Subject: small guarded drone for our hire sets

Hello,

We hire out first-person-view flying kits to schools and clubs. We need a tiny training quadcopter with guarded propellers. Beginners will fly it in dry sports halls, wearing goggles, and will hit walls and floors all day.

It should be of the 85 mm class, measured diagonally between the motors. It must fit a 135 mm square slot in our cases, loose battery lead aside, and weigh no more than 80 g without its battery. We already own the packs: two cells, 7.4 V, 450 mAh, 45 x 24 x 14 mm, 28 g, with XT30 plugs. The drone may draw up to 180 W in bursts. We want three minutes of lesson flying from a pack, and full thrust of at least three times the flying weight. Instructors set the camera by hand, from level to at least 20 degrees up, and it must stay there.

Our goggles take analogue video at 5.8 GHz, where 25 mW is the legal limit. The handsets work at 2.4 GHz, and our bench leads are micro-USB.

Flying into a flat wall must not bring a blade against it. The drone should survive a 40 N bump on a corner, a hand pressing on the battery with 40 N, 35 N on the service plug and a 20 N pull on the battery lead. Our desk staff must be able to change propellers and damaged outer protection within ten minutes, with hand tools and no soldering.

We expect to take 200 a year. This is a mid-priced product: repairs matter more to us than the last bit of speed. A small model-aircraft workshop will build it. They have no carbon-fibre sheet and no flexible printing filament, and 200 a year won't pay for moulds.

Regards,
Hire fleet manager

The designer's answer:

## What the hall and the packs demand

At the 80 g limit plus a 28 g pack, the drone weighs 1.06 N. Three times that is 3.2 N, or 0.8 N a rotor. Hover takes 0.27 N a rotor. The frame is designed for 1.2 N a rotor, plus the four handling loads in the brief.

An 85 mm diagonal puts each rotor axis 30.05 mm from both centre lines, and neighbouring axes 60.1 mm apart.

## Where the pack and the propellers go

| Choice | Alternative | Why the alternative loses |
|---|---|---|
| Propellers under the top plate | Propellers above it | The corners of a 45 x 24 mm pack would overlap the blade circles by 3.4 mm, so the pack must stand above the blades or hang below, where the drone lands on it |
| 46 mm propellers | 40 mm | Ideal hover power goes as 1/diameter: 15% more |
| One flat guard at blade level | Four printed ducts, 14 mm deep with 1 mm walls | About 2.8 g each, 11 g before anything joins them; the whole flat guard is estimated at 9 g |
| Phenolic laminate, 2.5 mm | Aluminium sheet of equal mass, 1.3 mm | A dented rim stays dented, beside a small blade gap |

So the motors hang from an X-shaped plate, and the pack lies on top under a rubber band. The main board hangs 5.2 mm below the plate. It is turned 45 degrees: set square, its corners would reach 21.2 mm toward the motors, over blades that begin 19.5 mm from the centre.

## Blade tips inside the guard

The motor is 11.4 mm deep and the propeller hub 5 mm, which puts the tips about 15 to 16 mm under the plate. Posts of 14 mm hold a 2.5 mm guard from 14 to 16.5 mm down, so its rim surrounds the tips. The board screws and the capacitor still clear it by 1.5 mm. The posts stand midway between rotors, 5.3 mm from the blade circles.

The guard openings are 48.5 mm across, leaving 1.25 mm round the blades.

## A 40 N bump on a corner

The rim is 3 mm wide and 2.5 mm thick. Treated as a bare ring of 25.75 mm radius, it sees 0.318 x 40 x 25.75 / 3.75 = 87 MPa. That is too close to the roughly 100 MPa of phenolic. It would also move about 1.3 mm at the hit, the whole blade gap.

A bumper above the rim and a shoe below therefore clamp each corner with three screws. Even without the bumper's skirt, their bending stiffness adds about one and a half times the rim's own: (13 + 16) mm⁴ x 2 GPa against 5.6 mm⁴ x 7 GPa. As they cover only about a third of the ring, that should bring the movement to roughly 0.8 mm. They also take the scuffs, and the shoes carry the landing feet.

## Thrust, motor and arm

- **Hover:** air speed through the disc is √(0.27 / (2 x 1.2 x 0.00166)) = 8.2 m/s, so ideal power is about 9 W for four rotors. At some 36% overall efficiency that is about 25 W.
- **Full throttle:** estimated at 0.9 N and 4.3 mN m a rotor, at 48,000 rpm.
- **Motor:** a bought 1103 outrunner of 8,500 rpm/V gives 1.12 mN m/A. Less 0.4 A of idle current, 3.5 A gives just over 3.4 mN m continuously and 6 A gives just over 6.2 mN m at peak. Full throttle is for bursts only.
- **Bearings:** thrust presses the bell onto its lower bearing, so the shaft clip carries only the rotor's weight at rest, and knocks.
- **Arm:** the rear arms narrow to 2.9 mm beside the USB opening. Ignoring the braces, 1.2 N x 33 mm / 3.0 mm³ = 13 MPa.

## A camera that stays where it is set

A printed bracket ties the top plate to the guard and carries the tilt axis. Two M2 screws squeeze its legs onto the camera cradle through wave springs of 25 N. Friction gives about 2 x 0.25 x 25 N x 2.5 mm = 31 N mm, so it takes some 2 N at the hood to move it. Cheeks on the legs stop it at 0 and 25 degrees.

## Pieces, without moulds

| Piece | Material | Process and what it asks |
|---|---|---|
| X plate, guard | Phenolic laminate | Drilled and routed; inside corners of at least 1.2 mm radius |
| Posts | Aluminium 6061-T6 | Turned, tapped at both ends, anodised |
| Bumpers, shoes, bracket, cradle, cable guide | PETG | Filament printed, each with a flat face for the bed |
| Main board | FR4 | Etched, placed and reflowed |

Motors, polycarbonate propellers, the 14 mm camera, the 25 mW video transmitter, the 2.4 GHz receiver, the warning label and the XT30 lead are bought.

## Wires, and the pull on the lead

Motor wires run under the arms and are soldered to the board. The board also has four motor sockets, which stay empty. The camera lead is twisted, so it flexes with the tilt.

The battery wires pass up through two eyes in a guide under the rear frame screw. A cable tie under each eye stops a pull before it reaches the solder. At 20 N the guide's lug sees about 20 x 2.9 / 12 = 4.8 MPa, against roughly 40 MPa for printed PETG.

The micro-USB socket stands in an opening behind the pack and is used with the pack off. A 35 N push puts about 22 N on the nearest board screw.

## Assembly and the hire desk

1. Thread the band, screw on the motors, hang the board and solder the motor wires.
2. Add the radios, camera bracket, cable guide, posts and battery lead.
3. Stick the warning label under the guard, clamp bumpers and shoes to the guard, then screw it on from below.
4. Fit the camera, then the propellers.

A 1.5 mm hex key fits every screw. A propeller takes two screws and a bumper three. A spare guard with bumpers and label fitted takes six. Four of those have a nylon patch, as thread locker would add its curing time to the ten minutes; each spare guard comes with four new ones. No wire is fixed to the guard.

## Check against the brief

| Target | Verdict |
|---|---|
| 85 mm class | Met: 85 mm |
| 135 mm square | Met: 121.5 mm wide, 122.1 mm long with the camera fully up |
| 80 g without battery | Estimated at 65 to 72 g, with half a gram allowed for a fuse; to be weighed |
| Own packs and leads | Met: band, XT30 and micro-USB suit them |
| 180 W bursts | 4 x 6 A x 7.4 V = 178 W for the motors at nominal voltage, but 24 A x 8.4 V = 202 W on a full pack; so the flight processor limits the throttle to hold the motors to 175 W, which is 20.8 A on a full pack and leaves 5 W for the boards; the lead is rated 30 A peak, 15 A continuous; draw on a full pack and heating to be tested |
| Three minutes | 80% of the pack allows 53 W on average, twice hover; to be tested |
| Thrust three times weight | 3.6 / 1.06 = 3.4 by estimate; to be tested |
| Tilt to 20 degrees, staying put | Range met: 0 to 25 degrees; hold to be tested |
| Video and radio | Bands met: 5.8 GHz from a 25 mW transmitter, and 2.4 GHz; radiated power with the aerial to be tested |
| Blades off a flat wall | Met at rest: the rim surrounds them; to be tested in a hard hit |
| 40 N on a corner | To be tested, as is a day of repeated hits on walls and floors |
| 40 N on the battery | The 2.4 mm bar beside the centre window sees 40 x 10 / 4 / 2.5 = 40 MPa, well under phenolic's 100; the whole plate is to be tested |
| 35 N on the service plug | To be tested |
| 20 N on the lead | Guide met; the ties' grip, and the joints of the fuse outside them, to be tested |
| Ten-minute repairs | No soldering, and no thread locker to cure; to be timed |
| Mid-priced | Not costed |
| 200 a year | No moulds needed; printing time for 11 pieces a drone, 2,200 a year, to be worked out |

Some weak spots remain. Phenolic is softer and less crash-proof than carbon, and PETG bumpers cushion less than a rubbery plastic would. Above about 10 degrees of tilt the camera hood passes the bumper line, by 0.6 mm at full tilt, so it meets a wall first. That stays open: the front bumpers must reach about 1 mm further forward, for which the case slot has room.

Two more could hurt someone. The propellers are open above and below, within reach of fingers. So the flight processor stops all four when one is blocked, until the handset arms them again. A 14 mm label under the middle of the guard, where propellers are changed, says to disarm and unplug before touching them, and a sheet of the same labels goes in the box for the tops of the packs. A first touch can still cut, and this hazard isn't settled: finger grilles would have only 20.5 - 18.4 = 2.1 mm between the propeller screws and the floor, and 0.9 - 0.8 = 0.1 N of thrust a rotor to spare. They need longer feet and more thrust; the fleet manager has yet to say whether the drone must have them. There is no fuse, so unplugging the pack is the hard stop, and a short could set it alight: a miss. The red lead needs a fuse by its plug, which the model doesn't have. Its rating against 24 A bursts, and how the longer lead is held, have to be worked out.

The fuse, the answer on finger grilles, the longer front bumpers, and tests of the blocked-rotor stop and the throttle limit, hold up its release.

design.py (build123d, millimetres) builds the pieces and their assembly, and ends with product, the parts list, where each made piece names the folder of its shop programs. Its other words: bodies: what moves as one, the first standing still; joins: how the copies of a body hold; joints: a tree, each at 0 in the pose drawn; holds_by: the pair that keeps a setting, or hand, or load; stops: copies that meet at the end of a range; cables: drawn only; order: each copy with the way it comes from, and how far; show: about six seconds of the product at work; in_place: wound, tied or threaded where it sits; yearly: how many are made in a year; spec: the ratings, loads, sizes and flows of such a product; drives: what moves each axis; tools: tool points with their payload; balances: it walks, flies, swims or balances. Part 1 of 2:

FILE: design.py
"""Compsos a guarded 85 mm pusher quadcopter for FPV training. The camera looks along -y."""
from math import cos, degrees, hypot, radians, sin, sqrt, tan

from build123d import *


# Airframe
wheelbase = 85
rotor_at = wheelbase / 2 / sqrt(2)  # the rotor axes, and the posts between them
sheet_t = 2.5
post_d, post_h, post_thread, post_chamfer = 3.5, 14, 6, 0.2  # the posts bring the guard level with the blade tips
corner_r = 1.2  # inside corners of the routed plates
m2, m2_clear, m2_core, m2_pitch = 2, 2.2, 1.6, 0.4
m16, m16_clear, m16_pilot, m16_pitch = 1.6, 1.8, 1.3, 0.35
head_bore = 4.2  # takes an M2 socket head
lead_in = 0.3

# X plate
arm_w, rear_arm_inset = 4, 1.3
brace_in, brace_out = 28, 30.2
spoke_w, front_spoke_w = 2.4, 3.2
rear_bar = (17.6, 19.8)
hub_window, hub_out = 10, 7.4
diamond_in, diamond_out = 18.5, 22  # where the edges of the diagonal lattice bars cross the axes
boss_r = 2.2
pad_x, pad_y, pad_r = 8, 9.4, 2.7  # half diagonals and corner radius of a motor pad
motor_pcd, shaft_clear = 9, 4.2  # micro motor mount: M2 on a 9 mm circle
front_bar = (26.4, 6)  # under the camera bracket
board_pattern = 25.5  # whoop board mount: M2 on a 25.5 mm square
board_at = board_pattern / sqrt(2)

# Guard
opening_r, rim_w = 24.25, 3
rim_r = opening_r + rim_w
bridge_r, bridge_w = 37, 2.8
node_in, node_out, node_flare = 28.2, 32.8, 50
cross_w = 5
tray = 12  # where the spokes meet, under the boards
label_side, label_t = 14, 0.2  # the warning label, under the tray
ear_at, ear_r, ear_step = 27.5, 1.9, 45
lug_r = 2.1

# Bumper and its shoe
bumper_in, bumper_out, bumper_t = 24.5, 28.8, 2
bumper_past, bumper_ear_r, bumper_blend, bumper_end_r = 8.3, 3.2, 2, 1
rim_play, skirt_gap = 0.25, 0.3
shoe_t, foot_d, foot_h = 2, 5, 2

# Motor: 11 x 3 stator, nine teeth, twelve magnets; depths from its mounting face
bell_d, ring_wall, ring_span = 14.8, 0.5, (3.4, 9)
magnets, magnet_t, magnet_arc, magnet_h = 12, 1.2, 25, 4.4
teeth, stator_d, stator_span = 9, 11, (4.2, 7.2)
yoke_d, tooth_w, shoe_arc, tip_t = 6.4, 0.9, 31, 0.5
coil_w, coil_end = 2.1, 0.9
base_t, base_arm, base_hub, tube_d, tube_end = 2.5, (12.6, 3.8), 7, 5, 7.8
bearing_d, bearing_w, bearing_tops, race_d = 4, 2, (0.8, 5.8), 2.3  # 681XZZ
cap_span, cap_boss_d, motor_h = (8.5, 9.7), 8, 11.4
shaft_d, shaft_out, groove_d, clip_t, clip_d, shim_t = 1.5, 3.5, 1.1, 0.3, 2.8, 0.2
outlet_r, outlet_drop = 7.6, 1.1  # where the three leads leave

# Propeller: T-mount, a 1.5 mm shaft between two M2 screws 5 mm apart
prop_d, blades = 46, 3
hub_d, hub_h, hub_screws = 9.6, 5, 5
hub_bore = shaft_d  # a push fit, which centres the propeller
blade_low, blade_camber, blade_edge = 0.8, 0.045, 0.16  # height of the trailing edge, camber as a share of the chord, and that edge's thickness
# radius, leading and trailing edge along that circle, rise, thickness, and the root fillet's swell all round
blade_rows = [(3, 1.5, -1, 1.4, 1, 0.4), (4.5, 3.3, -1.4, 2, 1.2, 0.5), (5.5, 4, -1.4, 2.3, 1.1, 0.15), (7, 4.8, -1.4, 2.6, 1, 0), (9, 5.6, -1.4, 2.8, 0.9, 0),
              (11, 6.2, -1.5, 2.9, 0.8, 0), (13, 6.5, -1.7, 2.8, 0.7, 0), (15, 6.5, -2, 2.6, 0.6, 0), (17, 6.1, -2.4, 2.3, 0.55, 0), (19, 5.3, -2.7, 1.9, 0.5, 0),
              (21, 3.9, -3, 1.5, 0.4, 0), (22.3, 2.4, -2.8, 1.1, 0.35, 0), (prop_d / 2 - 0.1, 0.5, -1.9, 0.5, 0.3, 0)]

# Camera bracket, from the front post's axis on the X plate
bracket_w, bracket_t, bracket_back, bracket_r = 27.2, 4, 4.3, 2.5
bracket_window, bracket_boss_r, bracket_flat, bracket_seat = -2, 4.1, -12, 2
leg_w, leg_screw_x, leg_screw_y = 4.1, 11.2, 1.2
pivot_y, pivot_z, pivot_r, pivot_wall = -16, -6, 3.5, 1.6
washer_d, washer_t = 5, 0.5  # a light wave spring as fitted
toe_y, toe_end, heel_y, shin_y, toe_t = -23, -24.9, -17.8, -20.2, 4
stop_w, stop_span, stop_back = 1.9, (-4.5, 4.5), 6.5

# Camera and cradle, from the tilt axis
tilt, tilt_max = 12, 25
cradle_w, cradle_h, cradle_back, cradle_front, cradle_r = bracket_w - 2 * leg_w, 17, 2.3, -5.3, 1.5
hood_d, hood_flare_d, hood_flare, hood_end, hood_lip = 12.6, 13.8, -10.7, -13.7, 0.6
hood_bore, hood_mouth = 10.4, 11.2
camera_w, camera_back, camera_front, camera_play = 14, 3.5, -3.9, 0.5  # nano camera: 14 mm body, M2 side holes, M8 lens
lens_neck, lens_d, lens_head, lens_end, glass_d = 8, 10, -8, -12.5, 7.6  # the glass stands level with the hood's mouth
camera_thread, rib_w = 4, 4
jack, jack_xs, jack_z, jack_latch = (4.8, 3.5, 3.4), (-1, 4.4), 3.7, (0.8, 1.2)
plug_out, plug_grip = 1.4, 0.04  # the plug's ribs grip its socket

# Cable guide, from the rear post's axis on the X plate
guide_r, guide_t, guide_lean, guide_edge = 3.3, 2.5, 20, 0.8
eye_x, eye_y, eye_d, eye_bore, eye_mouth, eye_len = 4.8, 4.8, 5.6, 2.8, 4, 3.6
mast_y, mast_d, mast_bore, mast_len = 4.6, 5, 2.2, 3
tie_w, tie_t, tie_head = 1.8, 0.8, (2.4, 3, 2.6)  # a cable tie on each lead stops under its eye

# Main board, in its own frame, which is turned 45 degrees
board_side, board_t, board_ear_r, board_hole, board_turn = 30, 1.2, 3.2, 3.5, 45
board_gap = 5.2  # under the X plate
grommet_d, grommet_lip = 4.6, 1.2
spacer_d, spacer_bore, spacer_flange = 2.6, 2.1, (4.4, 1)  # the sleeve in a grommet
board_screw, board_screw_head = 15, 1.3
socket, socket_r, socket_s, socket_pitch = (5.5, 3.2, 4.2), 11.8, 7, 1.25  # 1.25 mm wire-to-board header
socket_tail, socket_tab_s = 0.5, 2.1  # its solder tails and its two hold-down tabs
usb, usb_y = (7.5, 2.5, 8), 13.5  # upright micro-USB B; its plug clears the screw head behind it
usb_depth, usb_flare, usb_wall, usb_pitch = 4.3, 0.5, 0.3, 0.65
usb_legs, usb_leg_w, usb_leg_hole = [(3.6, -0.5, 90), (-3.6, -0.5, 90), (0, 1.1, 0)], 0.8, 1.1  # x, y and angle of the shell's legs
power_r, power_s, power_hole = 13.4, 2.6, 1.7  # battery pads
phase_r, phase_s, phase_pitch = 13.6, 3.3, 2.4  # motor pads
wire_r, radio_s, camera_s, wire_pitch, camera_hole = 13.8, 1.3, 6.6, 1.3, 0.6  # signal pads
capacitor_d, capacitor_len, capacitor_y, capacitor_drop = 5, 8, 11.5, 3.6
capacitor_pad, capacitor_land, bead_d, bead_y = (2.4, 14.9), (1, 1.6), 2.4, 5.5

# Radio boards: the video transmitter hangs on three of the main board's screws, and the receiver is taped under it
tape_t, radio_t, tape_side = 0.5, 0.8, 8
vtx_r, vtx_ear_r, vtx_jack = 12.4, 2.3, (-3.6, 0.8)
receiver_side, receiver_at = 10, (-4.4, -7.6)  # in the main board's frame
aerial, aerial_at, aerial_neck = (2.8, 2.8, 3.2), (-5.5, -9.7), 1.4

# Battery band and lead
band_t = 1.6
band_line = [(0, 3.7), (-13, 3.7), (-21.5, 4.4), (-25, 3), (-26.2, -0.3), (-25, -4.7), (-20.7, -7.6), (-15, -6.2), (-8, -4.1), (0, -4), (10, -4.1),
             (20, -4.4), (28.7, -4.8), (32.8, -2.2), (34.1, 2), (32.5, 6), (28.4, 7.3), (20.5, 5.2), (12.5, 3.4)]
band_ramp = 4.6
xt30, xt30_collar, xt30_pitch, xt30_chamfer = (12.4, 10.2, 5.2), 3, 5, 1.4  # XT30 plug
xt30_at, xt30_heading, xt30_roll = (25.6, 53.8, 31), 38, -58
sleeve_d, sleeve_len, cup_d, cup_len = 3, 15, 3.9, 4  # heat-shrink over the plug's solder cups
twist_from, twist_by = 210, 330  # the camera lead's lay
lead_d, wire_d, signal_d, coax_d = 2.2, 0.9, 0.8, 1.1  # 18, 28 and 30 AWG wire, and the aerial's coax

# Heights above the floor
guard_z = foot_h + shoe_t
post_z = guard_z + sheet_t
plate_z = post_z + post_h
deck_z = plate_z + sheet_t
board_z = plate_z - board_gap - board_t
vtx_z = board_z - grommet_lip - spacer_flange[1]
prop_z = plate_z - motor_h - hub_h

# name: side in x, side in y, sense seen from above (1 is anticlockwise), angle of the first blade
rotors = {"rear left": (1, 1, -1, 71), "rear right": (-1, 1, 1, 70), "front right": (-1, -1, -1, 36), "front left": (1, -1, 1, 85)}
quarters = (0, 90, 180, 270)
ear_angles = (0, ear_step, 2 * ear_step)
UP = (Align.CENTER, Align.CENTER, Align.MIN)
DOWN = (Align.CENTER, Align.CENTER, Align.MAX)


def polar(r, angle):
    return r * cos(radians(angle)), r * sin(radians(angle))


def turned(point, angle):
    return tuple(Vector(*point).rotate(Axis.Z, angle))[:len(point)]


def mirrored(half):
    """A polygon that is symmetric about the y axis, from its right half."""
    return [*half, *((-x, y) for x, y in reversed(half))]


def inside_corners(sketch):
    """The sharp corners of a flat shape that a round cutter can't enter."""
    face, ends = sketch.face(), [(edge @ t, (edge % t) * way) for edge in sketch.edges() for t, way in ((0, 1), (1, -1))]
    middles = [(v, sum((away for at, away in ends if (at - Vector(v)).length < 1e-4), Vector())) for v in sketch.vertices()]
    return [v for v, middle in middles if middle.length > 0.05 and not face.is_inside(Vector(v) + middle.normalized() * 0.02)]


def rounded_polygon(points, radius):
    with BuildSketch(mode=Mode.PRIVATE) as shape:
        with BuildLine():
            Polyline(*points, close=True)
        make_face()
        fillet(shape.vertices(), radius)
    return shape.sketch


def ring_sector(r0, r1, arc):
    with BuildSketch(mode=Mode.PRIVATE) as shape:
        Circle(r1)
        Circle(r0, mode=Mode.SUBTRACT)
        Polygon((0, 0), polar(2 * r1, -arc / 2), polar(2 * r1, arc / 2), align=None, mode=Mode.INTERSECT)
    return shape.sketch


motor_centres = [(sx * rotor_at, sy * rotor_at) for sx, sy, _, _ in rotors.values()]
post_centres = [polar(rotor_at, a) for a in quarters]
board_holes = [polar(board_at, a) for a in quarters]
motor_holes = [(x, y + side * motor_pcd / 2) for x, y in motor_centres for side in (1, -1)]
bracket_holes = [(side * leg_screw_x, leg_screw_y - rotor_at) for side in (1, -1)]
toe_holes = [(side * leg_screw_x, toe_y - rotor_at) for side in (1, -1)]
ear_holes = [turned((rotor_at + x, rotor_at + y), q) for q in quarters for x, y in (polar(ear_at, a) for a in ear_angles)]


def x_plate_outline():
    """The X plate without its round holes."""
    edge = arm_w / sqrt(2)  # an arm's edge lies this far from the diagonal, along x or y
    outer_knee, inner_knee = ((diamond_out + edge) / 2, (diamond_out - edge) / 2), ((diamond_in - edge) / 2, (diamond_in + edge) / 2)
    window_tip = board_at - boss_r
    with BuildSketch() as plate:
        Polygon(*mirrored([(front_spoke_w / 2, -rotor_at), (front_spoke_w / 2, front_spoke_w / 2 - diamond_out), (outer_knee[1], -outer_knee[0]),
                           (brace_out - edge, -brace_out), (brace_out, -brace_out), (brace_out, brace_out)]), align=None)
        with Locations(*motor_centres):
            add(rounded_polygon([(pad_x, 0), (0, pad_y), (-pad_x, 0), (0, -pad_y)], pad_r))
        with Locations((0, leg_screw_y - rotor_at)):
            RectangleRounded(*front_bar, bracket_r)
        with Locations(*post_centres[:3]):
            Circle(boss_r)
        with Locations(post_centres[3]):
            Circle(bracket_boss_r - 1)
        fillet(inside_corners(plate.sketch_local), corner_r)
        RectangleRounded(hub_window, hub_window, corner_r, mode=Mode.SUBTRACT)
        lattice = rounded_polygon(mirrored([(hub_out - edge, hub_out), inner_knee, (diamond_in - window_tip, window_tip)]), corner_r)
        for angle in quarters[1:]:
            add(lattice, rotation=angle, mode=Mode.SUBTRACT)
        side_bay = [(brace_in, spoke_w / 2), (brace_in, brace_in - edge), outer_knee, (diamond_out - spoke_w / 2, spoke_w / 2)]
        rear_bay = [(spoke_w / 2, rear_bar[1]), (rear_bar[1] - edge, rear_bar[1]), (brace_in - edge, brace_in), (spoke_w / 2, brace_in)]
        for bay, sx, sy in [(side_bay, sx, sy) for sx in (1, -1) for sy in (1, -1)] + [(rear_bay, sx, 1) for sx in (1, -1)]:
            add(rounded_polygon([(sx * x, sy * y) for x, y in bay], corner_r), mode=Mode.SUBTRACT)
        with BuildSketch(mode=Mode.SUBTRACT) as usb_window:
            Polygon(*mirrored([(hub_out - rear_arm_inset, hub_out), (rear_bar[0] - rear_arm_inset, rear_bar[0])]), align=None)
            with Locations((0, board_at)):
                Circle(boss_r, mode=Mode.SUBTRACT)
            fillet([v for v in usb_window.vertices() if abs(v.X) > 1], corner_r)
    return plate.sketch


def make_x_plate():
    with BuildPart() as plate:
        extrude(x_plate_outline(), amount=sheet_t)
        with Locations(*post_centres, *board_holes, *motor_holes):
            Hole(m2_clear / 2)
        with Locations(*motor_centres):
            Hole(shaft_clear / 2)
        with Locations(*bracket_holes):
            Hole(m16_clear / 2)
    return plate.part


def guard_outline():
    """The guard without its round holes: four lobes, bridged at the sides and the rear, and a cross between the posts."""
    bridge_at = rotor_at + sqrt((rim_r + bridge_r) ** 2 - rotor_at ** 2)
    reach = rotor_at + (bridge_at - rotor_at) * rim_r / (rim_r + bridge_r)
    touch = rotor_at * bridge_r / (rim_r + bridge_r)  # a bridge meets a lobe at (reach, touch)
    with BuildSketch() as web_window:
        Polygon(*mirrored([(cross_w, node_out), (rotor_at / 2, reach - rim_w)]), align=None)
        with Locations(*motor_centres):
            Circle(rim_r, mode=Mode.SUBTRACT)
        with Locations((0, bridge_at)):
            Circle(bridge_r + bridge_w, mode=Mode.SUBTRACT)
        fillet(web_window.vertices(), corner_r)
    with BuildSketch() as camera_bay:
        Polygon(*mirrored([(leg_screw_x - lug_r, -reach - rim_w), (leg_screw_x - lug_r, -node_out)]), align=None)
        with Locations(*motor_centres):
            Circle(rim_r, mode=Mode.SUBTRACT)
        fillet(camera_bay.vertices().group_by(Axis.Y)[-1], corner_r)
    with BuildSketch() as opening:
        flare = polar(2 * cross_w, node_flare)
        side = [(tray / sqrt(2), cross_w / 2), (node_in, cross_w / 2), (node_in + flare[0], cross_w / 2 + flare[1])]
        add(rounded_polygon([*side, *((y, x) for x, y in reversed(side))], 2 * corner_r))
        with Locations((rotor_at, rotor_at)):
            Circle(opening_r)
    with BuildSketch() as guard:
        Polygon(*(turned((reach, side * touch), q) for q in quarters for side in (-1, 1)), align=None)
        with PolarLocations(bridge_at, 4):
            Circle(bridge_r, mode=Mode.SUBTRACT)
        with Locations(*motor_centres):
            Circle(rim_r)
        with Locations(*ear_holes):
            Circle(ear_r)
        add(camera_bay.sketch, mode=Mode.SUBTRACT)
        with Locations(*((side * (leg_screw_x + touch + 1) / 2, -reach) for side in (1, -1))):
            Rectangle(touch + 1 - leg_screw_x, rim_w, align=(Align.CENTER, Align.MIN))
        with Locations(*((x, y + lug_r / 2) for x, y in toe_holes)):
            SlotCenterToCenter(lug_r, 2 * lug_r, rotation=90)
        fillet(inside_corners(guard.sketch_local), corner_r)
        for angle in quarters:
            add(opening.sketch, rotation=angle, mode=Mode.SUBTRACT)
        for angle in (0, 90, 270):
            add(web_window.sketch, rotation=angle, mode=Mode.SUBTRACT)
    return guard.sketch


def make_guard():
    with BuildPart() as guard:
        extrude(guard_outline(), amount=sheet_t)
        with Locations(*post_centres):
            Hole(m2_clear / 2)
        with Locations(*ear_holes, *toe_holes):
            Hole(m16_clear / 2)
    return guard.part


def make_warning_label():
    with BuildPart() as label:
        with BuildSketch():
            RectangleRounded(label_side, label_side, 1)
        extrude(amount=-label_t)
    return label.part


def make_post():
    with BuildPart() as post:
        Cylinder(post_d / 2, post_h, align=UP)
        chamfer(post.edges().filter_by(GeomType.CIRCLE), post_chamfer)
        Hole(m2_core / 2)
        with Locations((0, 0, 0), (0, 0, post_h - post_thread)):
            Cylinder(m2 / 2, post_thread, align=UP, mode=Mode.SUBTRACT)
    return post.part


def eared_disc(radius, ear, blend):
    with BuildSketch(mode=Mode.PRIVATE) as disc:
        Circle(radius)
        with Locations(*(polar(ear_at, a) for a in ear_angles)):
            Circle(ear)
        fillet(inside_corners(disc.sketch_local), blend)
    return disc.sketch


def bumper_plan(inner):
    """The outline that a bumper and its shoe share, about the rotor axis."""
    with BuildSketch(mode=Mode.PRIVATE) as plan:
        add(eared_disc(bumper_out, bumper_ear_r, bumper_blend))
        Circle(inner, mode=Mode.SUBTRACT)
        with Locations((-bumper_past, -bumper_past)):
            Rectangle(2 * bumper_out, 2 * bumper_out, align=(Align.MIN, Align.MIN), mode=Mode.INTERSECT)
        fillet([v for v in plan.vertices() if min(v.X, v.Y) < 0.01 - bumper_past and hypot(v.X, v.Y) > rim_r], bumper_end_r)
    return plan.sketch


def make_bumper():
    """It lies on the guard's rim. Its skirt covers the rim's edge and stops short of the shoe, so that the screws clamp the rim."""
    with BuildPart() as bumper:
        extrude(Pos(0, 0, skirt_gap) * bumper_plan(bumper_in), amount=sheet_t + bumper_t - skirt_gap)
        extrude(eared_disc(rim_r + rim_play, ear_r + rim_play, corner_r), amount=sheet_t, mode=Mode.SUBTRACT)
        with Locations(*(polar(ear_at, a) for a in ear_angles)):
            Hole(m16_clear / 2)
    return bumper.part


def make_bumper_shoe():
    """It lies under the rim, takes the bumper's screws, and has three landing feet."""
    with BuildPart() as shoe:
        extrude(bumper_plan(opening_r), amount=-shoe_t)
        with BuildSketch(Plane.XY.offset(-shoe_t)):
            with Locations(*(polar(ear_at, a) for a in ear_angles)):
                Circle(foot_d / 2)
        extrude(amount=-foot_h)
        chamfer(shoe.edges().group_by(Axis.Z)[0], 0.5)
        with Locations(*(polar(ear_at, a) for a in ear_angles)):
            CounterSinkHole(m16_pilot / 2, m16_pilot / 2 + lead_in, counter_sink_angle=90)
    return shoe.part


def make_camera_bracket():
    """A deck on the X plate's front bar, and two legs down to the guard that carry the tilt axis."""
    sole, inner = post_z - deck_z, cradle_w / 2
    with BuildPart() as bracket:
        with BuildSketch() as deck:
            with Locations((0, bracket_back)):
                Rectangle(bracket_w, bracket_back - bracket_flat, align=(Align.CENTER, Align.MAX))
            with Locations((0, bracket_window)):
                Rectangle(cradle_w, -bracket_flat, align=(Align.CENTER, Align.MAX), mode=Mode.SUBTRACT)
            Circle(bracket_boss_r)
            fillet(deck.vertices().group_by(Axis.Y)[-1], bracket_r)
            fillet(inside_corners(deck.sketch_local), bracket_r)
        extrude(amount=bracket_t)
        with BuildSketch(Plane.YZ.offset(inner)):
            Polygon((pivot_y + stop_back + 2, 0), (bracket_flat, 0), (bracket_flat, bracket_t - 1.2), (pivot_y, pivot_z + pivot_r - 0.5), (pivot_y - pivot_r + 0.5, pivot_z),
                    (shin_y, sole + toe_t), (toe_end, sole + toe_t), (toe_end, sole), (heel_y, sole), (heel_y, sole + toe_t + 0.5),
                    (pivot_y + cradle_back, pivot_z + stop_span[0]), (pivot_y + stop_back, pivot_z + stop_span[0]), align=None)
            with Locations((pivot_y, pivot_z)):
                Circle(pivot_r)
        extrude(amount=leg_w)
        fillet(bracket.edges().filter_by(Axis.Z).group_by(Axis.Y)[0], 1.5)
        # The cradle's back meets this cheek's lower face when level, and its upper face at full tilt.
        apex = -cradle_back * tan(radians(tilt_max / 2))
        with BuildSketch(Plane.YZ.offset(inner)):
            with Locations((pivot_y, pivot_z)):
                Polygon((cradle_back, apex), (cradle_back, stop_span[0]), (stop_back, stop_span[0]), (stop_back, stop_span[1]),
                        (cradle_back + (stop_span[1] - apex) * tan(radians(tilt_max)), stop_span[1]), align=None)
        extrude(amount=-stop_w)
        with Locations(Plane.YZ.offset(bracket_w / 2)):
            with Locations((pivot_y, pivot_z)):
                CounterBoreHole(m2_clear / 2, washer_d / 2 + 0.15, leg_w - pivot_wall, leg_w)
        split(bisect_by=Plane.YZ)
        mirror(about=Plane.YZ)
        with Locations((0, 0, bracket_t)):
            CounterBoreHole(m2_clear / 2, head_bore / 2, bracket_t - bracket_seat, bracket_t)
        with Locations(*(Location((x, y, z), (180, 0, 0)) for x in (leg_screw_x, -leg_screw_x) for y, z in ((leg_screw_y, 0), (toe_y, sole)))):
            CounterSinkHole(m16_pilot / 2, m16_pilot / 2 + lead_in, counter_sink_angle=90)
    return bracket.part


def across(y):
    """A sketch plane square to the lens axis; it extrudes forward."""
    return Plane.XZ.offset(-y)


def make_camera_cradle():
    with BuildPart() as cradle:
        with BuildSketch(across(cradle_back)):
            RectangleRounded(cradle_w, cradle_h, cradle_r)
        extrude(amount=cradle_back - cradle_front)
        with BuildSketch():
            Polygon((0, cradle_front), (0, hood_end), (hood_flare_d / 2, hood_end), (hood_flare_d / 2, hood_end + hood_lip), (hood_d / 2, hood_flare), (hood_d / 2, cradle_front), align=None)
        revolve(axis=Axis.Y)
        with BuildSketch():
            Polygon((0, 0), (0, hood_end), (hood_mouth / 2, hood_end), (hood_bore / 2, hood_flare), (hood_bore / 2, 0), align=None)
        revolve(axis=Axis.Y, mode=Mode.SUBTRACT)
        with BuildSketch(across(cradle_back)):
            RectangleRounded(camera_w + camera_play, camera_w + camera_play, 0.8)
        extrude(amount=cradle_back - camera_front, mode=Mode.SUBTRACT)
        chamfer(cradle.faces().sort_by(Axis.Y)[-1].inner_wires()[0].edges(), lead_in)
        with BuildSketch():  # two ramped ribs grip the camera and carry the pivot screws' clamp
            wall = (camera_w + camera_play) / 2
            Polygon((wall, camera_front), (wall, cradle_back - lead_in), (camera_w / 2, cradle_back - 3 * lead_in), (camera_w / 2, camera_front), align=None)
            mirror(about=Plane.YZ)
        extrude(amount=rib_w / 2, both=True)
        with Locations(Plane.YZ):
            Hole(m2_clear / 2)
    return cradle.part


def make_cable_guide():
    """A lug under the rear frame screw, with two leaning eyes for the battery lead and an upright one for the video aerial."""
    eyes = [Pos(side * eye_x, eye_y) * Rot(-guide_lean, 0, 0) for side in (1, -1)]
    tubes = [*((place, eye_d, eye_len) for place in eyes), (Pos(0, mast_y), mast_d, mast_len)]
    with BuildPart() as guide:
        with BuildSketch() as lug:
            Circle(guide_r)
            add(rounded_polygon(mirrored([(guide_r - 1.5, -0.8), (eye_x + 2.6, eye_y - 1.6), (eye_x, eye_y + 2)]), corner_r))
            fillet(inside_corners(lug.sketch_local), guide_r)
        extrude(amount=guide_t)
        fillet(guide.edges().group_by(Axis.Z)[-1], guide_edge)
        for place, outside, length in tubes:
            with BuildPart(place * Pos(0, 0, length)) as tube:
                Cylinder(outside / 2, 2 * length, align=DOWN)
                fillet(tube.edges().filter_by(GeomType.CIRCLE), 0.6)
        with Locations(*(place * Pos(0, 0, eye_len) for place in eyes)):
            CounterSinkHole(eye_bore / 2, eye_mouth / 2, counter_sink_angle=60)
        with Locations((0, mast_y)):
            Hole(mast_bore / 2)
        split(bisect_by=Plane.XY)
        with Locations((0, 0, guide_t)):
            Cylinder(head_bore / 2, eye_len, align=UP, mode=Mode.SUBTRACT)
        Hole(m2_clear / 2)
    return guide.part


def make_cable_tie():
    """Drawn tight round a battery lead, and its tail cut off."""
    with BuildPart() as tie:
        add(sleeve(lead_d + 2 * tie_t, lead_d, (0, tie_w)))
        with Locations((lead_d / 2 + tie_t / 4, 0)):
            Box(*tie_head, align=(Align.MIN, Align.CENTER, Align.MAX))
    return tie.part


def blade_section(radius, lead, trail, rise, thick, swell, sense):
    """A cambered aerofoil with a round nose, square to the radius through its middle; the leading edge is the higher."""
    nose, chord = Vector((lead - trail) / 2, blade_low + rise), Vector(trail - lead, -rise)
    aft = chord.normalized()

    def point(angle):
        run, up = polar(1, angle)
        along = (1 - run) / 2
        half = up * (0.7 * thick * (1 - along) ** 0.8 + blade_edge * along + swell)
        y, z, _ = nose + chord * along - aft * swell * run + aft.rotate(Axis.Z, -90) * (4 * blade_camber * chord.length * along * (1 - along) + half)
        return Vector(radius, sense * y, z)

    points = [point(angle) for angle in range(90, 450, 20)]
    outline = Wire([Edge.make_spline(points, periodic=True, parameters=list(range(len(points) + 1)))])
    return Rot(0, 0, sense * degrees((lead + trail) / 2 / radius)) * Face(outline)


def propeller(sense):
    with BuildPart() as blade:
        loft([blade_section(*row, sense) for row in blade_rows])
    with BuildPart() as prop:
        Cylinder(hub_d / 2, hub_h, rotation=(0, 0, -45 * sense), align=UP)
        with PolarLocations(0, blades):
            add(blade.part)
        with Locations((0, 0, hub_h)):
            CounterSinkHole(hub_bore / 2, hub_bore / 2 + lead_in, counter_sink_angle=90)
        with GridLocations(hub_screws, 0, 2, 1):
            Hole(m2_clear / 2)
    return prop.part


def make_propeller_cw():
    return propeller(-1)


def make_propeller_ccw():
    return propeller(1)


def sleeve(outside, bore, span):
    """A ring of the motor, between two depths under its mounting face."""
    with BuildPart() as ring:
        with BuildSketch(Plane.XY.offset(-span[0])):
            Circle(outside / 2)
            Circle(bore / 2, mode=Mode.SUBTRACT)
        extrude(amount=span[0] - span[1])
    return ring.part


def make_motor_base():
    with BuildPart() as base:
        with BuildSketch():
            Circle(base_hub / 2)
            with PolarLocations(0, 2, angular_range=180):
                RectangleRounded(*base_arm, 1.2)
        extrude(amount=-base_t)
        Cylinder(tube_d / 2, tube_end, align=DOWN)
        Cylinder(yoke_d / 2 - 0.3, stator_span[0], align=DOWN)
        Hole(bearing_d / 2 - 0.3)
        Cylinder(bearing_d / 2, bearing_tops[0] + bearing_w, align=DOWN, mode=Mode.SUBTRACT)
        with Locations((0, 0, -bearing_tops[1])):
            Cylinder(bearing_d / 2, bearing_w, align=DOWN, mode=Mode.SUBTRACT)
        with PolarLocations(motor_pcd / 2, 4):
            Hole(m2 / 2)
    return base.part


def make_motor_stator():
    with BuildPart() as stator:
        with BuildSketch(Plane.XY.offset(-stator_span[0])):
            Circle(yoke_d / 2)
            with PolarLocations(0, teeth):
                Rectangle(stator_d / 2 - tip_t / 2, tooth_w, align=(Align.MIN, Align.CENTER))
                add(ring_sector(stator_d / 2 - tip_t, stator_d / 2, shoe_arc))
            Circle(tube_d / 2, mode=Mode.SUBTRACT)
        extrude(amount=stator_span[0] - stator_span[1])
    return stator.part


def make_motor_winding():
    """Nine coils, their crossovers, and the three tails that the leads are soldered to."""
    height, top = stator_span[1] - stator_span[0], stator_span[0] - coil_end
    with BuildPart() as coil:
        with BuildSketch(Plane.YZ.offset(yoke_d / 2)):
            with Locations((0, -sum(stator_span) / 2)):
                RectangleRounded(coil_w, height + 2 * coil_end, 0.9)
                Rectangle(tooth_w, height, mode=Mode.SUBTRACT)
        extrude(amount=(stator_d - yoke_d) / 2 - tip_t - 0.2)
    with BuildPart() as winding:
        with PolarLocations(0, teeth):
            add(coil.part)
        add(sleeve(yoke_d + 1.8, yoke_d + 0.6, (top - 0.3, top + 0.3)))
        with BuildSketch(Plane.XZ.rotated((0, 0, 225))):
            inner = base_hub / 2 + 0.7
            Polygon((inner - 0.4, -top), (inner + 0.3, -top), (inner + 0.9, -outlet_drop - 0.4), (outlet_r, -outlet_drop - 0.4), (outlet_r, 0.4 - outlet_drop), (inner + 0.3, 0.4 - outlet_drop), align=None)
        extrude(amount=1.5 * wire_d, both=True)
    return winding.part


def make_bearing_outer_ring():
    return sleeve(bearing_d, race_d + 0.1, (0, bearing_w))


def make_bearing_inner_ring():
    return sleeve(race_d, shaft_d, (0, bearing_w))


def make_motor_flux_ring():
    return sleeve(bell_d, bell_d - 2 * ring_wall, ring_span)


def make_motor_magnet():
    seat = bell_d / 2 - ring_wall
    with BuildPart() as magnet:
        extrude(Pos(0, 0, -ring_span[0]) * ring_sector(seat - magnet_t, seat, magnet_arc), amount=-magnet_h)
    return magnet.part


def make_motor_cap():
    """The bell's end: a spigot in the flux ring, three cooling windows, and the propeller's seat."""
    with BuildPart() as cap:
        add(sleeve(bell_d - 2 * ring_wall, shaft_d, (cap_span[0], ring_span[1])))
        add(sleeve(bell_d, shaft_d, (ring_span[1], cap_span[1])))
        chamfer(cap.edges().filter_by(GeomType.CIRCLE).group_by(Axis.Z)[0].sort_by(SortBy.RADIUS)[-1], 0.4)
        with BuildSketch():
            with PolarLocations(0, 3):
                add(ring_sector(cap_boss_d / 2 + 0.2, bell_d / 2 - 1.1, 85))
        extrude(amount=-motor_h, mode=Mode.SUBTRACT)
        add(sleeve(cap_boss_d, shaft_d, (cap_span[1], motor_h)))
        add(sleeve(race_d, shaft_d, (tube_end, cap_span[0])))
        with GridLocations(hub_screws, 0, 2, 1):
            Hole(m2 / 2)
    return cap.part


clip_span = (bearing_tops[0] - shim_t - clip_t, bearing_tops[0] - shim_t)


def make_motor_shaft():
    with BuildPart() as shaft:
        with Locations((0, 0, 0.3)):
            Cylinder(shaft_d / 2, motor_h + shaft_out + 0.3, align=DOWN)
        chamfer(shaft.edges().filter_by(GeomType.CIRCLE), 0.15)
        add(sleeve(clip_d, groove_d, clip_span), mode=Mode.SUBTRACT)
    return shaft.part


def make_motor_shim():
    return sleeve(race_d, shaft_d, (clip_span[1], bearing_tops[0]))


def make_motor_clip():
    with BuildPart() as clip:
        add(sleeve(clip_d, groove_d, clip_span))
        Box(clip_d, 0.8 * groove_d, 2, align=(Align.MIN, Align.CENTER, Align.CENTER), mode=Mode.SUBTRACT)
    return clip.part


def make_camera():
    with BuildPart() as camera:
        with BuildSketch(across(camera_back)):
            RectangleRounded(camera_w, camera_w, 1.2)
        extrude(amount=camera_back - camera_front)
        for d, start, end in ((lens_neck, camera_front, lens_head), (lens_d, lens_head, lens_end)):
            with BuildSketch(across(start)):
                Circle(d / 2)
            extrude(amount=start - end)
        chamfer(camera.edges().group_by(Axis.Y)[0], 0.5)
        with Locations(Plane.YZ.offset(camera_w / 2), Plane.ZY.offset(camera_w / 2)):
            Hole(m2 / 2, camera_thread)
    return camera.part


def make_camera_lens():
    with BuildPart() as lens:
        with BuildSketch():
            with BuildLine():
                Polyline((0, lens_end - 1.2), (0, lens_end), (glass_d / 2, lens_end))
                TangentArc((0, lens_end - 1.2), (glass_d / 2, lens_end), tangent=(1, 0))
            make_face()
        revolve(axis=Axis.Y)
    return lens.part


plug_body = (jack[0] - 1, jack[1] - 0.8, jack[2] - 1)
REARWARD = (Align.CENTER, Align.MIN, Align.CENTER)


def make_camera_socket():
    with BuildPart() as shell:
        Box(*jack, align=REARWARD)
        with Locations((0, jack[1] - plug_body[1], 0)):
            Box(*plug_body, align=REARWARD, mode=Mode.SUBTRACT)
        with Locations((0, jack[1] / 2, 0)):
            Box(*jack_latch, jack[2], align=UP, mode=Mode.SUBTRACT)
    return shell.part


def make_camera_plug():
    with BuildPart() as plug:
        with Locations((0, jack[1] - plug_body[1], 0)):
            Box(plug_body[0] + plug_grip, *plug_body[1:], align=REARWARD)
        with Locations((0, jack[1], 0)):
            Box(jack[0], plug_out, plug_body[2], align=REARWARD)
    return plug.part


def board_outline():
    with BuildSketch() as outline:
        Rectangle(board_side, board_side)
        with GridLocations(board_pattern, board_pattern, 2, 2):
            Circle(board_ear_r)
        fillet(inside_corners(outline.sketch_local), corner_r)
    return outline.sketch


def make_main_board():
    with BuildPart() as board:
        extrude(board_outline(), amount=board_t)
        with GridLocations(board_pattern, board_pattern, 2, 2):
            Hole(board_hole / 2)
        with Locations(*power_pads.values()):
            Hole(power_hole / 2)
        with Locations(*usb_leg_holes):
            Hole(usb_leg_hole / 2)
        with Locations(*camera_pads):
            Hole(camera_hole / 2)
    return board.part


def make_grommet():
    """It grips the board in its groove and holds it off the X plate."""
    with BuildPart() as grommet:
        with Locations((0, 0, -grommet_lip)):
            Cylinder(grommet_d / 2, grommet_lip + board_t + board_gap, align=UP)
        fillet(grommet.edges().filter_by(GeomType.CIRCLE), 0.4)
        add(sleeve(2 * grommet_d, board_hole, (-board_t, 0)), mode=Mode.SUBTRACT)
        Hole(spacer_d / 2)
    return grommet.part


def make_grommet_sleeve():
    """The board screw's nut draws it up to the X plate."""
    with BuildPart() as spacer:
        with Locations((0, 0, -grommet_lip)):
            Cylinder(spacer_d / 2, grommet_lip + board_t + board_gap, align=UP)
            Cylinder(spacer_flange[0] / 2, spacer_flange[1], align=DOWN)
        Hole(spacer_bore / 2)
    return spacer.part


def make_motor_socket():
    with BuildPart() as header:
        Box(*socket, align=UP)
        with Locations((0, 0, 1)):
            Box(socket[0] - 1, socket[1] - 1, socket[2], align=UP, mode=Mode.SUBTRACT)
            with GridLocations(socket_pitch, 0, 3, 1):
                Box(0.3, 0.5, 2.4, align=UP)
        with Locations((0, -socket[1] / 2)):
            with GridLocations(socket_pitch, 0, 3, 1):
                Box(0.3, 2 * socket_tail, 0.2, align=UP)
        with Locations((0, socket[1] / 2)):
            with GridLocations(2 * socket_tab_s, 0, 2, 1):
                Box(0.7, socket_tail, 0.2, align=UP)
    return header.part


def make_usb_socket():
    def mouth(wall):
        w, t = usb[0] / 2 - wall, usb[1] / 2 - wall
        return rounded_polygon(mirrored([(w, -t), (w, 0), (w - t, t)]), 0.4)

    with BuildPart() as shell:
        floor, lip = usb[2] - usb_depth, usb[2] - usb_flare
        for wall, start, mode in ((0, 0, Mode.ADD), (usb_wall, floor, Mode.SUBTRACT)):
            loft([Pos(0, 0, z) * mouth(inset) for z, inset in ((start, wall), (lip, wall), (usb[2], wall - usb_wall))], ruled=True, mode=mode)
        with Locations((0, -0.35, floor)):
            Box(5, 0.6, usb_depth - 1, align=UP)
        with Locations((0, -usb[1] / 2)):
            with GridLocations(usb_pitch, 0, 5, 1):
                Box(0.25, 2 * socket_tail, 0.15, align=UP)
        with Locations(*(Pos(x, y) * Rot(0, 0, angle) for x, y, angle in usb_legs)):
            Box(usb_leg_w, usb_wall, board_t + 0.2, align=DOWN)
    return shell.part


def on_edge(edge, r, s):
    """A point of the main board: r toward that edge (0 is +x, anticlockwise), s anticlockwise along it."""
    return turned((r, s), 90 * edge)


power_pads = {"plus": on_edge(0, power_r, power_s), "minus": on_edge(1, power_r, -power_s)}
camera_pads = [on_edge(2, wire_r, camera_s + k * wire_pitch) for k in range(3)]
vtx_pads = [on_edge(2, wire_r, radio_s + k * wire_pitch) for k in range(4)]
receiver_pads = [on_edge(3, wire_r, -radio_s - k * wire_pitch) for k in range(4)]
usb_leg_holes = [turned((x, usb_y + y), -board_turn) for x, y, _ in usb_legs]


def make_capacitor():
    """It lies under the board, in the drone's frame; its leads are soldered in the rear corner, between the battery pads."""
    with BuildPart() as capacitor:
        with BuildSketch(across(capacitor_y)):
            with Locations((0, -capacitor_drop)):
                Circle(capacitor_d / 2)
        extrude(amount=capacitor_len)
        fillet(capacitor.edges().filter_by(GeomType.CIRCLE), 0.4)
        with BuildLine() as leg:
            FilletPolyline((1, capacitor_y, -capacitor_drop), (1, capacitor_y + 1, -capacitor_drop), (*capacitor_pad, -capacitor_drop), (*capacitor_pad, -0.2), radius=0.8)
        with BuildSketch(Plane(leg.line @ 0, z_dir=(0, 1, 0))):
            Circle(0.25)
        sweep(path=leg.line)
        with Locations(capacitor_pad):
            Box(*capacitor_land, 0.5, align=DOWN)
        split(bisect_by=Plane.YZ)
        mirror(about=Plane.YZ)
    return capacitor.part


def make_capacitor_bead():
    """It beds the capacitor's free end on the board, against vibration."""
    with BuildPart() as bead:
        with Locations((0, bead_y)):
            Cylinder(bead_d / 2, capacitor_drop, align=DOWN)
        add(make_capacitor(), mode=Mode.SUBTRACT)
    return bead.solids().sort_by(Axis.Z)[-1]


def make_foam_tape():
    with BuildPart() as tape:
        with BuildSketch():
            RectangleRounded(tape_side, tape_side, 1)
        extrude(amount=tape_t)
    return tape.part


def radio_board(outline, parts):
    """A small bought board, flat on top, with its chips underneath: (x, y, length, width, height) each."""
    with BuildPart() as module:
        extrude(outline, amount=radio_t, dir=(0, 0, -1))
        for x, y, *size in parts:
            with Locations((x, y, -radio_t)):
                Box(*size, align=DOWN)
    return module.part


vtx_holes = [hole for hole in board_holes if hole[1] < 1]


def make_video_transmitter():
    """In the drone's frame: a triangle on three holes of the 25.5 mm whoop mount."""
    tip = vtx_r * sqrt(2)
    with BuildSketch() as outline:
        Polygon((0, -tip), *mirrored([(board_at, board_at - tip), (board_at, vtx_ear_r)]), align=None)
        with Locations(*vtx_holes):
            Circle(vtx_ear_r)
            Circle(m2_clear / 2, mode=Mode.SUBTRACT)
    return radio_board(outline.sketch, [(10, -0.7, 6, 5, 1.1), (*vtx_jack, 2, 2, 1.2), (2, 0.6, 3, 2, 0.8)])


def make_receiver():
    """Its ceramic aerial stands on a tongue, out beside the main board."""
    corner = (aerial_neck - receiver_side) / 2 + 0.1
    with BuildSketch() as outline:
        RectangleRounded(receiver_side, receiver_side, 0.8)
        SlotArc(Edge.make_line((corner, corner), aerial_at), aerial_neck)
    with BuildPart() as receiver:
        add(radio_board(outline.sketch, [(1, 3.4, 5, 2.4, 0.9), (-3.2, -2, 3, 3, 0.9)]))
        with Locations((*aerial_at, -radio_t)):
            Box(*aerial, align=UP)
    return receiver.part


def make_battery_band():
    """As threaded: under the two bars beside the central window, and over the lattice to either side."""
    low, high, far = -sheet_t - band_t, 0, 2 * rotor_at
    with BuildPart() as band:
        with BuildSketch(Plane.XY.offset(low)):
            line = Edge.make_spline([Vector(p) for p in (*band_line, band_line[0])], tangents=[Vector(-1, 0)] * 2)
            spots = [k / 60 for k in range(61)]
            for side, mode in ((-1, Mode.ADD), (1, Mode.SUBTRACT)):
                add(Face(Wire([Edge.make_spline([line @ t + (line % t).rotate(Axis.Z, 90) * side * band_t / 2 for t in spots], tangents=[line % 0] * 2)])), mode=mode)
        extrude(amount=high + band_t - low, dir=(0, 0, 1))
        with BuildSketch(Plane.XZ) as profile:
            lag = band_t * 0.55
            under = mirrored([(far, high), (hub_out + band_ramp, high), (hub_out + lag + 0.5, low)])
            over = mirrored([(far, high + band_t), (hub_out + band_ramp - lag, high + band_t), (hub_out + 0.5, low + band_t)])
            Polygon(*reversed(under), *over, align=None)
            fillet([v for v in profile.vertices() if abs(v.X) < rotor_at], band_t)
        extrude(amount=far, both=True, mode=Mode.INTERSECT)
    return band.part


def make_battery_plug():
    """Along +x from its back face; the plus side, at -y, is square and the minus side is chamfered."""
    def keyed(x, inset):
        w, t = xt30[1] / 2 - inset, xt30[2] / 2 - inset
        return Plane.YZ.offset(x) * rounded_polygon([(-w, -t), (w - xt30_chamfer, -t), (w, xt30_chamfer - t), (w, t - xt30_chamfer), (w - xt30_chamfer, t), (-w, t)], 0.4)

    with BuildPart() as plug:
        extrude(keyed(0, 0), amount=xt30_collar - 0.3, dir=(1, 0, 0))
        extrude(keyed(0, 0.2), amount=xt30_collar, dir=(1, 0, 0))
        extrude(keyed(xt30_collar, 0), amount=xt30[0] - xt30_collar, dir=(1, 0, 0))
        extrude(keyed(xt30[0], 0.6), amount=6.5, dir=(-1, 0, 0), mode=Mode.SUBTRACT)
        with BuildSketch(Plane.YZ.offset(xt30_collar)):
            with GridLocations(xt30_pitch, 0, 2, 1):
                Circle(1)
        extrude(amount=xt30[0] - xt30_collar - 1)
    return plug.part


def make_lead_sleeve():
    with BuildPart() as tube:
        with BuildSketch():
            Polygon((0, lead_d / 2), (0, cup_d / 2), (-cup_len, cup_d / 2), (-cup_len - 2, sleeve_d / 2), (-sleeve_len, sleeve_d / 2), (-sleeve_len, lead_d / 2), align=None)
        revolve(axis=Axis.X)
    return tube.part


def socket_screw(d, length, head=None):
    """ISO 4762, M1.6 or M2, or the same with a lower head."""
    head = head or d
    with BuildPart() as screw:
        Cylinder({m16: 3, m2: 3.8}[d] / 2, head, align=UP)
        chamfer(screw.edges().group_by(Axis.Z)[-1], 0.15)
        Cylinder(d / 2, length, align=DOWN)
        chamfer(screw.edges().group_by(Axis.Z)[0], 0.12 * d)
        with BuildSketch(Plane.XY.offset(head)):
            RegularPolygon(0.75, 6, major_radius=False)
        extrude(amount=-0.55 * head, mode=Mode.SUBTRACT)
    return screw.part


def make_pivot_washer():
    return sleeve(washer_d, m2_clear, (-washer_t, 0))


def make_board_nut():
    """ISO 10511 M2, with a nylon insert."""
    with BuildPart() as nut:
        with BuildSketch():
            RegularPolygon(2, 6, major_radius=False)
        extrude(amount=1.6)
        with Locations((0, 0, 1.6)):
            Cone(1.9, 1.6, 0.6, align=UP)
        Hole(m2 / 2)
    return nut.part

# Places
FLIP = Rot(180, 0, 0)
stator_places = [Pos(x, y, plate_z) * Rot(0, 0, q) for (x, y), q in zip(motor_centres, quarters)]
rotor_places = [Pos(x, y, plate_z) * Rot(0, 0, angle) for (x, y), (*_, angle) in zip(motor_centres, rotors.values())]
prop_places = [place * Pos(0, 0, prop_z - plate_z) for place in rotor_places]
bumper_places = [Pos(x, y, guard_z) * Rot(0, 0, q) for (x, y), q in zip(motor_centres, quarters)]
bracket_place = Pos(0, -rotor_at, deck_z)
pivot = bracket_place * Pos(0, pivot_y, pivot_z)
camera_place = pivot * Rot(-tilt, 0, 0)
jack_places = [camera_place * Pos(x, camera_back, jack_z) for x in jack_xs]
washer_places = [camera_place * Rot(0, side * 90, 0) * Pos(0, 0, cradle_w / 2 + pivot_wall) for side in (1, -1)]
guide_place = Pos(0, rotor_at, deck_z)
eye_places = {pole: guide_place * Pos(side * eye_x, eye_y) * Rot(-guide_lean, 0, 0) for pole, side in (("plus", 1), ("minus", -1))}
tie_places = [eye * Pos(0, 0, -(lead_d / 2 + tie_t) * tan(radians(guide_lean))) * Rot(0, 0, angle) for eye, angle in zip(eye_places.values(), (180, 0))]
board_place = Pos(0, 0, board_z) * Rot(0, 0, board_turn)
socket_sides = (-1, 1, -1, 1)  # along each edge, toward the nearer side corner
vtx_place = Pos(0, 0, vtx_z)
receiver_place = vtx_place * Rot(0, 0, board_turn) * Pos(*receiver_at, -radio_t - tape_t)
plug_place = Pos(*xt30_at) * Rot(0, 0, xt30_heading) * Rot(xt30_roll, 0, 0)
sleeve_places = {pole: plug_place * Pos(0, side * xt30_pitch / 2, 0) for pole, side in (("plus", -1), ("minus", 1))}

if __name__ == "__main__":
    post, bumper, shoe, grommet, spacer, nut, tie = make_post(), make_bumper(), make_bumper_shoe(), make_grommet(), make_grommet_sleeve(), make_board_nut(), make_cable_tie()
    base, stator, winding, outer_ring, inner_ring = make_motor_base(), make_motor_stator(), make_motor_winding(), make_bearing_outer_ring(), make_bearing_inner_ring()
    flux_ring, magnet, cap, shaft, shim, clip = make_motor_flux_ring(), make_motor_magnet(), make_motor_cap(), make_motor_shaft(), make_motor_shim(), make_motor_clip()
    prop_cw, prop_ccw, header, camera_socket, lead_sleeve = make_propeller_cw(), make_propeller_ccw(), make_motor_socket(), make_camera_socket(), make_lead_sleeve()
    m2x5, m2x6, m2x7, m2x8, m2x10 = (socket_screw(m2, length) for length in (5, 6, 7, 8, 10))
    m16x6, m16x8, low_screw, washer = socket_screw(m16, 6), socket_screw(m16, 8), socket_screw(m2, board_screw, board_screw_head), make_pivot_washer()
    assembly = Compound(children=[
        Pos(0, 0, plate_z) * make_x_plate(),  # X plate-1
        Pos(0, 0, guard_z) * make_guard(),  # Guard-1
        Pos(0, 0, guard_z) * Rot(0, 0, 45) * make_warning_label(),  # Warning label-1
        *[Pos(x, y, post_z) * post for x, y in post_centres],  # Post
        *[place * bumper for place in bumper_places],  # Bumper
        *[place * shoe for place in bumper_places],  # Bumper shoe
        bracket_place * make_camera_bracket(),  # Camera bracket-1
        camera_place * make_camera_cradle(),  # Camera cradle-1
        guide_place * make_cable_guide(),  # Cable guide-1
        *[place * prop_cw for place in prop_places[0::2]],  # Propeller CW
        *[place * prop_ccw for place in prop_places[1::2]],  # Propeller CCW
        *[place * base for place in stator_places],  # Motor base
        *[place * stator for place in stator_places],  # Motor stator
        *[place * winding for place in stator_places],  # Motor winding
        *[place * Pos(0, 0, -top) * outer_ring for place in stator_places for top in bearing_tops],  # Bearing outer ring
        *[place * Pos(0, 0, -top) * inner_ring for place in rotor_places for top in bearing_tops],  # Bearing inner ring
        *[place * flux_ring for place in rotor_places],  # Motor flux ring
        *[place * Rot(0, 0, k * 360 / magnets) * magnet for place in rotor_places for k in range(magnets)],  # Motor magnet
        *[place * cap for place in rotor_places],  # Motor cap
        *[place * shaft for place in rotor_places],  # Motor shaft
        *[place * shim for place in rotor_places],  # Motor shim
        *[place * clip for place in rotor_places],  # Motor clip
        camera_place * make_camera(),  # Camera-1
        camera_place * make_camera_lens(),  # Camera lens-1
        *[place * camera_socket for place in jack_places],  # Camera socket
        jack_places[1] * make_camera_plug(),  # Camera plug-1
        board_place * make_main_board(),  # Main board-1
        *[Pos(x, y, board_z) * grommet for x, y in board_holes],  # Grommet
        *[Pos(x, y, board_z) * spacer for x, y in board_holes],  # Grommet sleeve
        *[board_place * Pos(*on_edge(k, socket_r, side * socket_s), board_t) * Rot(0, 0, 90 * k + 90) * header for k, side in enumerate(socket_sides)],  # Motor socket
        Pos(0, usb_y, board_z + board_t) * make_usb_socket(),  # USB socket-1
        Pos(0, 0, board_z) * make_capacitor(),  # Capacitor-1
        Pos(0, 0, board_z) * make_capacitor_bead(),  # Capacitor bead-1
        receiver_place * make_foam_tape(),  # Foam tape-1
        vtx_place * make_video_transmitter(),  # Video transmitter-1
        receiver_place * make_receiver(),  # Receiver-1
        Pos(0, 0, deck_z) * make_battery_band(),  # Battery band-1
        plug_place * make_battery_plug(),  # Battery plug-1
        sleeve_places["plus"] * lead_sleeve,  # Red sleeve-1
        sleeve_places["minus"] * lead_sleeve,  # Black sleeve-1
        *[place * tie for place in tie_places],  # Cable tie
        *[Pos(x, y, deck_z) * m2x5 for x, y in motor_holes],  # Motor screw
        *[Pos(x, y, deck_z) * m2x6 for x, y in post_centres[0::2]],  # Frame screw
        *[Pos(x, y, guard_z) * FLIP * m2x6 for x, y in post_centres],  # Guard screw
        bracket_place * Pos(0, 0, bracket_seat) * m2x8,  # Front screw-1
        guide_place * Pos(0, 0, guide_t) * m2x10,  # Rear screw-1
        *[Pos(x, y, deck_z) * low_screw for x, y in board_holes],  # Board screw
        *[Pos(*hole, vtx_z - radio_t * (hole in vtx_holes)) * FLIP * nut for hole in board_holes],  # Board nut
        *[place * Pos(side * hub_screws / 2, 0, 0) * FLIP * m2x7 for place in prop_places for side in (1, -1)],  # Propeller screw
        *[place * washer for place in washer_places],  # Pivot washer
        *[place * Pos(0, 0, washer_t) * m2x8 for place in washer_places],  # Pivot screw
        *[Pos(x, y, post_z + bumper_t) * m16x8 for x, y in ear_holes],  # Bumper screw
        *[Pos(x, y, z) * FLIP * m16x6 for holes, z in ((bracket_holes, plate_z), (toe_holes, guard_z)) for x, y in holes],  # Bracket screw
    ])


COLOURS = {"red": "#e0241c", "black": "#161616", "yellow": "#f0d020", "green": "#2c9a40", "white": "#eeeeee", "tan": "#d9b8a8"}


def at(place, *point):
    return (place * Pos(*point)).position


def stops_along(body, points):
    return [[body, [round(v, 2) for v in p], [round(v, 3) for v in way.normalized()]] for p, way in points]


def wire(d, colour, *corners):
    """A wire on the frame: straight runs, joined by bends of a little over three diameters."""
    corners = [Vector(c) for c in corners]
    points = [(corners[0], corners[1] - corners[0])]
    for before, corner, after in zip(corners, corners[1:], corners[2:]):
        a, b = (corner - before).normalized(), (after - corner).normalized()
        run = 3.2 * d * tan(radians(a.get_angle(b) / 2))
        points += [(corner - a * run, a), (corner + b * run, b)]
    points.append((corners[-1], corners[-1] - corners[-2]))
    return {"d": d, "finish": COLOURS[colour] + " plastic", "through": stops_along("frame", points)}


def motor_wire(k, lane):
    """From a motor along its arm, round a loop of slack (the front left one only a bow), and under the board to its pad."""
    pad, top, soldered = phase_s + lane * phase_pitch, plate_z - outlet_drop, board_z - wire_d / 2
    loop = [(23 + 0.6 * lane, 1.4 * lane - 3, top), (17.8 + lane, 6 + 1.3 * lane, soldered - 0.6), (phase_r, pad, soldered)]
    bow = [(26, lane - 2.6, top - 0.6), (20.5 + 0.6 * lane, 1.1 * lane - 3, board_z + 1.2), (16.6 + 0.5 * lane, pad - 1.2, soldered - 0.3), (phase_r, pad, soldered)]
    route = [(wheelbase / 2 - outlet_r, lane * wire_d, top), (30, lane * wire_d, top), *(bow if k == 3 else loop)]
    return wire(wire_d, "black", *(turned((*on_edge(k, r, socket_sides[k] * s), z), board_turn) for r, s, z in route))


def battery_wire(pole, colour, x):
    """From its pad, slack under both rear braces, and up through the guide's eye to the plug."""
    pad, eye = at(board_place, *power_pads[pole], -lead_d / 2), eye_places[pole]
    return wire(lead_d, colour, pad, (x, board_at - 1.5, pad.Z), at(eye, 0, 0, -8.5), at(eye, 0, 0, eye_len + 5), at(sleeve_places[pole], -sleeve_len - 3.5, 0, 0), at(sleeve_places[pole], 0, 0, 0))


def drop_wire(colour, pad, reach, face):
    """From a pad under the main board, round a radio board's edge, to a pad on its underside, which is open to the iron."""
    start, end = at(board_place, *pad, 0), at(board_place, pad[0] + reach[0], pad[1] + reach[1], face - board_z - signal_d / 2)
    return wire(signal_d, colour, start, (start.X, start.Y, end.Z - 1.1), end)


def camera_wire(colour, lane):
    """One of the three twisted wires that pass the front post to the camera's plug."""
    line = Edge.make_spline([Vector(p) for p in ((-5.8, -19.3, board_z - 0.8), (-3.6, -23.4, board_z + 0.6), (1.2, -26.2, plate_z - 4), (3.9, -30.5, plate_z - 2.8))])
    twist = [line @ t + Vector(0, 0, 0.55).rotate(Axis((0, 0, 0), line % t), 120 * lane + twist_from + twist_by * t) for t in (k / 5 for k in range(6))]
    start, end = at(board_place, *camera_pads[lane + 1], -signal_d / 2), at(jack_places[1], lane * socket_pitch, jack[1] + plug_out, 0)
    spots = [start, *twist, end]
    ways = [Vector(-0.5, -1, -0.05), *((b - p).normalized() + (p - a).normalized() for a, p, b in zip(spots, spots[1:], spots[2:]))]
    return {"d": signal_d, "finish": COLOURS[colour] + " plastic", "through": stops_along("frame", zip(spots, ways)) + stops_along("camera", [(end, LOOKS)])}


def copies(piece, first, last=None):
    return [f"{piece}-{k}" for k in range(first, (last or first) + 1)]


def each(k, **counts):
    """The copies that belong to rotor k."""
    return [name for piece, n in counts.items() for name in copies(piece.replace("_", " "), k * n + 1, k * n + n)]


def tapped(d, pitch, start, end):
    return {"male": False, "d": d, "pitch": pitch, "from": list(start), "to": list(end)}


def forming_screw(length):
    return {"bought": f"thread-forming socket screw for plastics M1.6x{length}", "material": "stainless steel 304", "finish": "stainless steel",
            "threads": [{"male": True, "d": m16, "pitch": -m16_pitch, "from": [0, 0, 0], "to": [0, 0, -length]}]}


def motor_part(material, finish, grams, **more):
    return {"bought": "brushless outrunner motor 1103 8500 KV 7.4 V 6 A", "material": material, "finish": finish, "grams": grams, **more}


fixed_parts = [each(k, Motor_base=1, Motor_stator=1, Motor_winding=1, Bearing_outer_ring=2) for k in range(4)]
bell_parts = [each(k, Motor_cap=1, Motor_flux_ring=1, Motor_magnet=magnets, Motor_shaft=1, Bearing_inner_ring=2, Motor_shim=1, Motor_clip=1) for k in range(4)]
props = ["Propeller CW-1", "Propeller CCW-1", "Propeller CW-2", "Propeller CCW-2"]
camera_parts = ["Camera-1", "Camera lens-1", *copies("Camera socket", 1, 2)]
coax_z = vtx_z - radio_t - 0.6  # it passes the rear post above the blades
whip_root = (0, rotor_at + mast_y, deck_z + 2)  # the coax's last 13 mm are stripped, as a quarter-wave aerial
grommet_name = "M2 silicone damping grommet with flanged sleeve"
camera_name, pigtail_name = "nano FPV camera 14 mm with M2 brass inserts, 155 deg, 5 V 110 mA", "XT30 battery plug with sleeved lead, 15 A lasting, 30 A peak"
CARBON = {"material": "phenolic laminate", "finish": "#2e302d plastic"}
PRINTED = {"material": "PETG", "finish": "#ff7d0a plastic"}
ABOVE, BELOW, LOOKS = [0, 0, 1], [0, 0, -1], at(camera_place, 0, -1, 0) - pivot.position


def spin(turns):
    return {f"{name} rotor": sense * 360 * turns for name, (_, _, sense, _) in rotors.items()}


product = {
    "name": "Compsos 85 mm FPV training drone",
    "yearly": 200,
    "pieces": {
        "X plate": {"folder": "x_plate", **CARBON},
        "Guard": {"folder": "guard", **CARBON},
        "Post": {"folder": "post", "material": "aluminium 6061-T6", "finish": "black anodised aluminium",
                 "threads": [tapped(m2, m2_pitch, (0, 0, 0), (0, 0, post_thread)), tapped(m2, m2_pitch, (0, 0, post_h), (0, 0, post_h - post_thread))]},
        "Bumper": {"folder": "bumper", **PRINTED},
        "Bumper shoe": {"folder": "bumper_shoe", **PRINTED},
        "Camera bracket": {"folder": "camera_bracket", **PRINTED},
        "Camera cradle": {"folder": "camera_cradle", **PRINTED},
        "Cable guide": {"folder": "cable_guide", **PRINTED},
        **{f"Propeller {hand}": {"bought": f"three-blade T-mount propeller 46 mm, 30 mm pitch, 1.5 mm bore, {hand}", "material": "PC", "finish": "clear"} for hand in ("CW", "CCW")},
        "Main board": {"folder": "main_board", "material": "FR4", "finish": "#1c2420 plastic"},
        "Foam tape": {"bought": "double-sided foam tape pad 8 x 8", "material": "foam", "finish": "black rubber"},
        "Warning label": {"bought": "printed polycarbonate label 14 x 14: disarm and unplug before touching propellers", "material": "PC", "finish": "#ffd51e plastic"},
        "Motor base": motor_part("aluminium 6061-T6", "black anodised aluminium", 0.5, threads=[tapped(m2, m2_pitch, (*polar(motor_pcd / 2, q), 0), (*polar(motor_pcd / 2, q), -base_t)) for q in quarters]),
        "Motor stator": motor_part("electrical steel M270-35A", "#3f5c46 paint", 0.9),
        "Motor winding": motor_part("copper", "copper", 0.6),
        "Bearing outer ring": motor_part("bearing steel 100Cr6", "steel", 0.09),
        "Bearing inner ring": motor_part("bearing steel 100Cr6", "steel", 0.03),
        "Motor flux ring": motor_part("mild steel S235", "blackened steel", 1),
        "Motor magnet": motor_part("sintered steel", "chrome", 0.1),
        "Motor cap": motor_part("aluminium 6061-T6", "black anodised aluminium", 0.5,
                                threads=[tapped(m2, m2_pitch, (side * hub_screws / 2, 0, -motor_h), (side * hub_screws / 2, 0, -cap_span[0])) for side in (1, -1)]),
        "Motor shaft": motor_part("stainless steel 420", "stainless steel", 0.2),
        "Motor shim": motor_part("brass C260", "brass", 0.004),
        "Motor clip": motor_part("spring steel", "stainless steel", 0.01),
        "Camera": {"bought": camera_name, "material": "ABS", "finish": "black plastic", "grams": 2.7,
                   "threads": [tapped(m2, m2_pitch, (side * camera_w / 2, 0, 0), (side * (camera_w / 2 - camera_thread), 0, 0)) for side in (1, -1)]},
        "Camera lens": {"bought": camera_name, "material": "glass", "finish": "#101828 plastic", "grams": 0.3},
        "Camera socket": {"bought": camera_name, "material": "PA6", "finish": "#8a8e90 plastic", "grams": 0.1},
        "Camera plug": {"bought": "3-way 1.25 mm wire plug", "material": "PA6", "finish": "white plastic", "grams": 0.05},
        "Grommet": {"bought": grommet_name, "material": "silicone", "finish": "black rubber"},
        "Grommet sleeve": {"bought": grommet_name, "material": "aluminium 6061-T6", "finish": "aluminium"},
        "Motor socket": {"bought": "3-way 1.25 mm upright SMD header with hold-down tabs", "material": "PA6", "finish": "#d9c6c0 plastic", "grams": 0.08},
        "USB socket": {"bought": "upright micro-USB B socket, SMD contacts, three through-hole shell legs", "material": "stainless steel 304", "finish": "stainless steel", "grams": 0.3},
        "Capacitor": {"bought": "low-ESR polymer electrolytic capacitor 100 uF 16 V, 5 x 8", "material": "aluminium 1050-H14", "finish": "#16222e plastic", "grams": 0.4},
        "Capacitor bead": {"bought": "neutral-cure silicone adhesive, one bead", "material": "silicone", "finish": "#eeeeee rubber"},
        "Video transmitter": {"bought": "5.8 GHz video transmitter for the whoop mount, 25 mW, 5 V 200 mA", "material": "FR4", "finish": "#1c2420 plastic", "grams": 1.2},
        "Receiver": {"bought": "2.4 GHz radio receiver module with ceramic aerial, 5 V 50 mA", "material": "FR4", "finish": "black plastic", "grams": 0.5},
        "Battery band": {"bought": "rubber band 1.6 x 1.6, 70 flat length", "material": "rubber NR", "finish": "#ffa01e rubber"},
        "Battery plug": {"bought": pigtail_name, "material": "PA6", "finish": "#ffd51e plastic", "grams": 0.9},
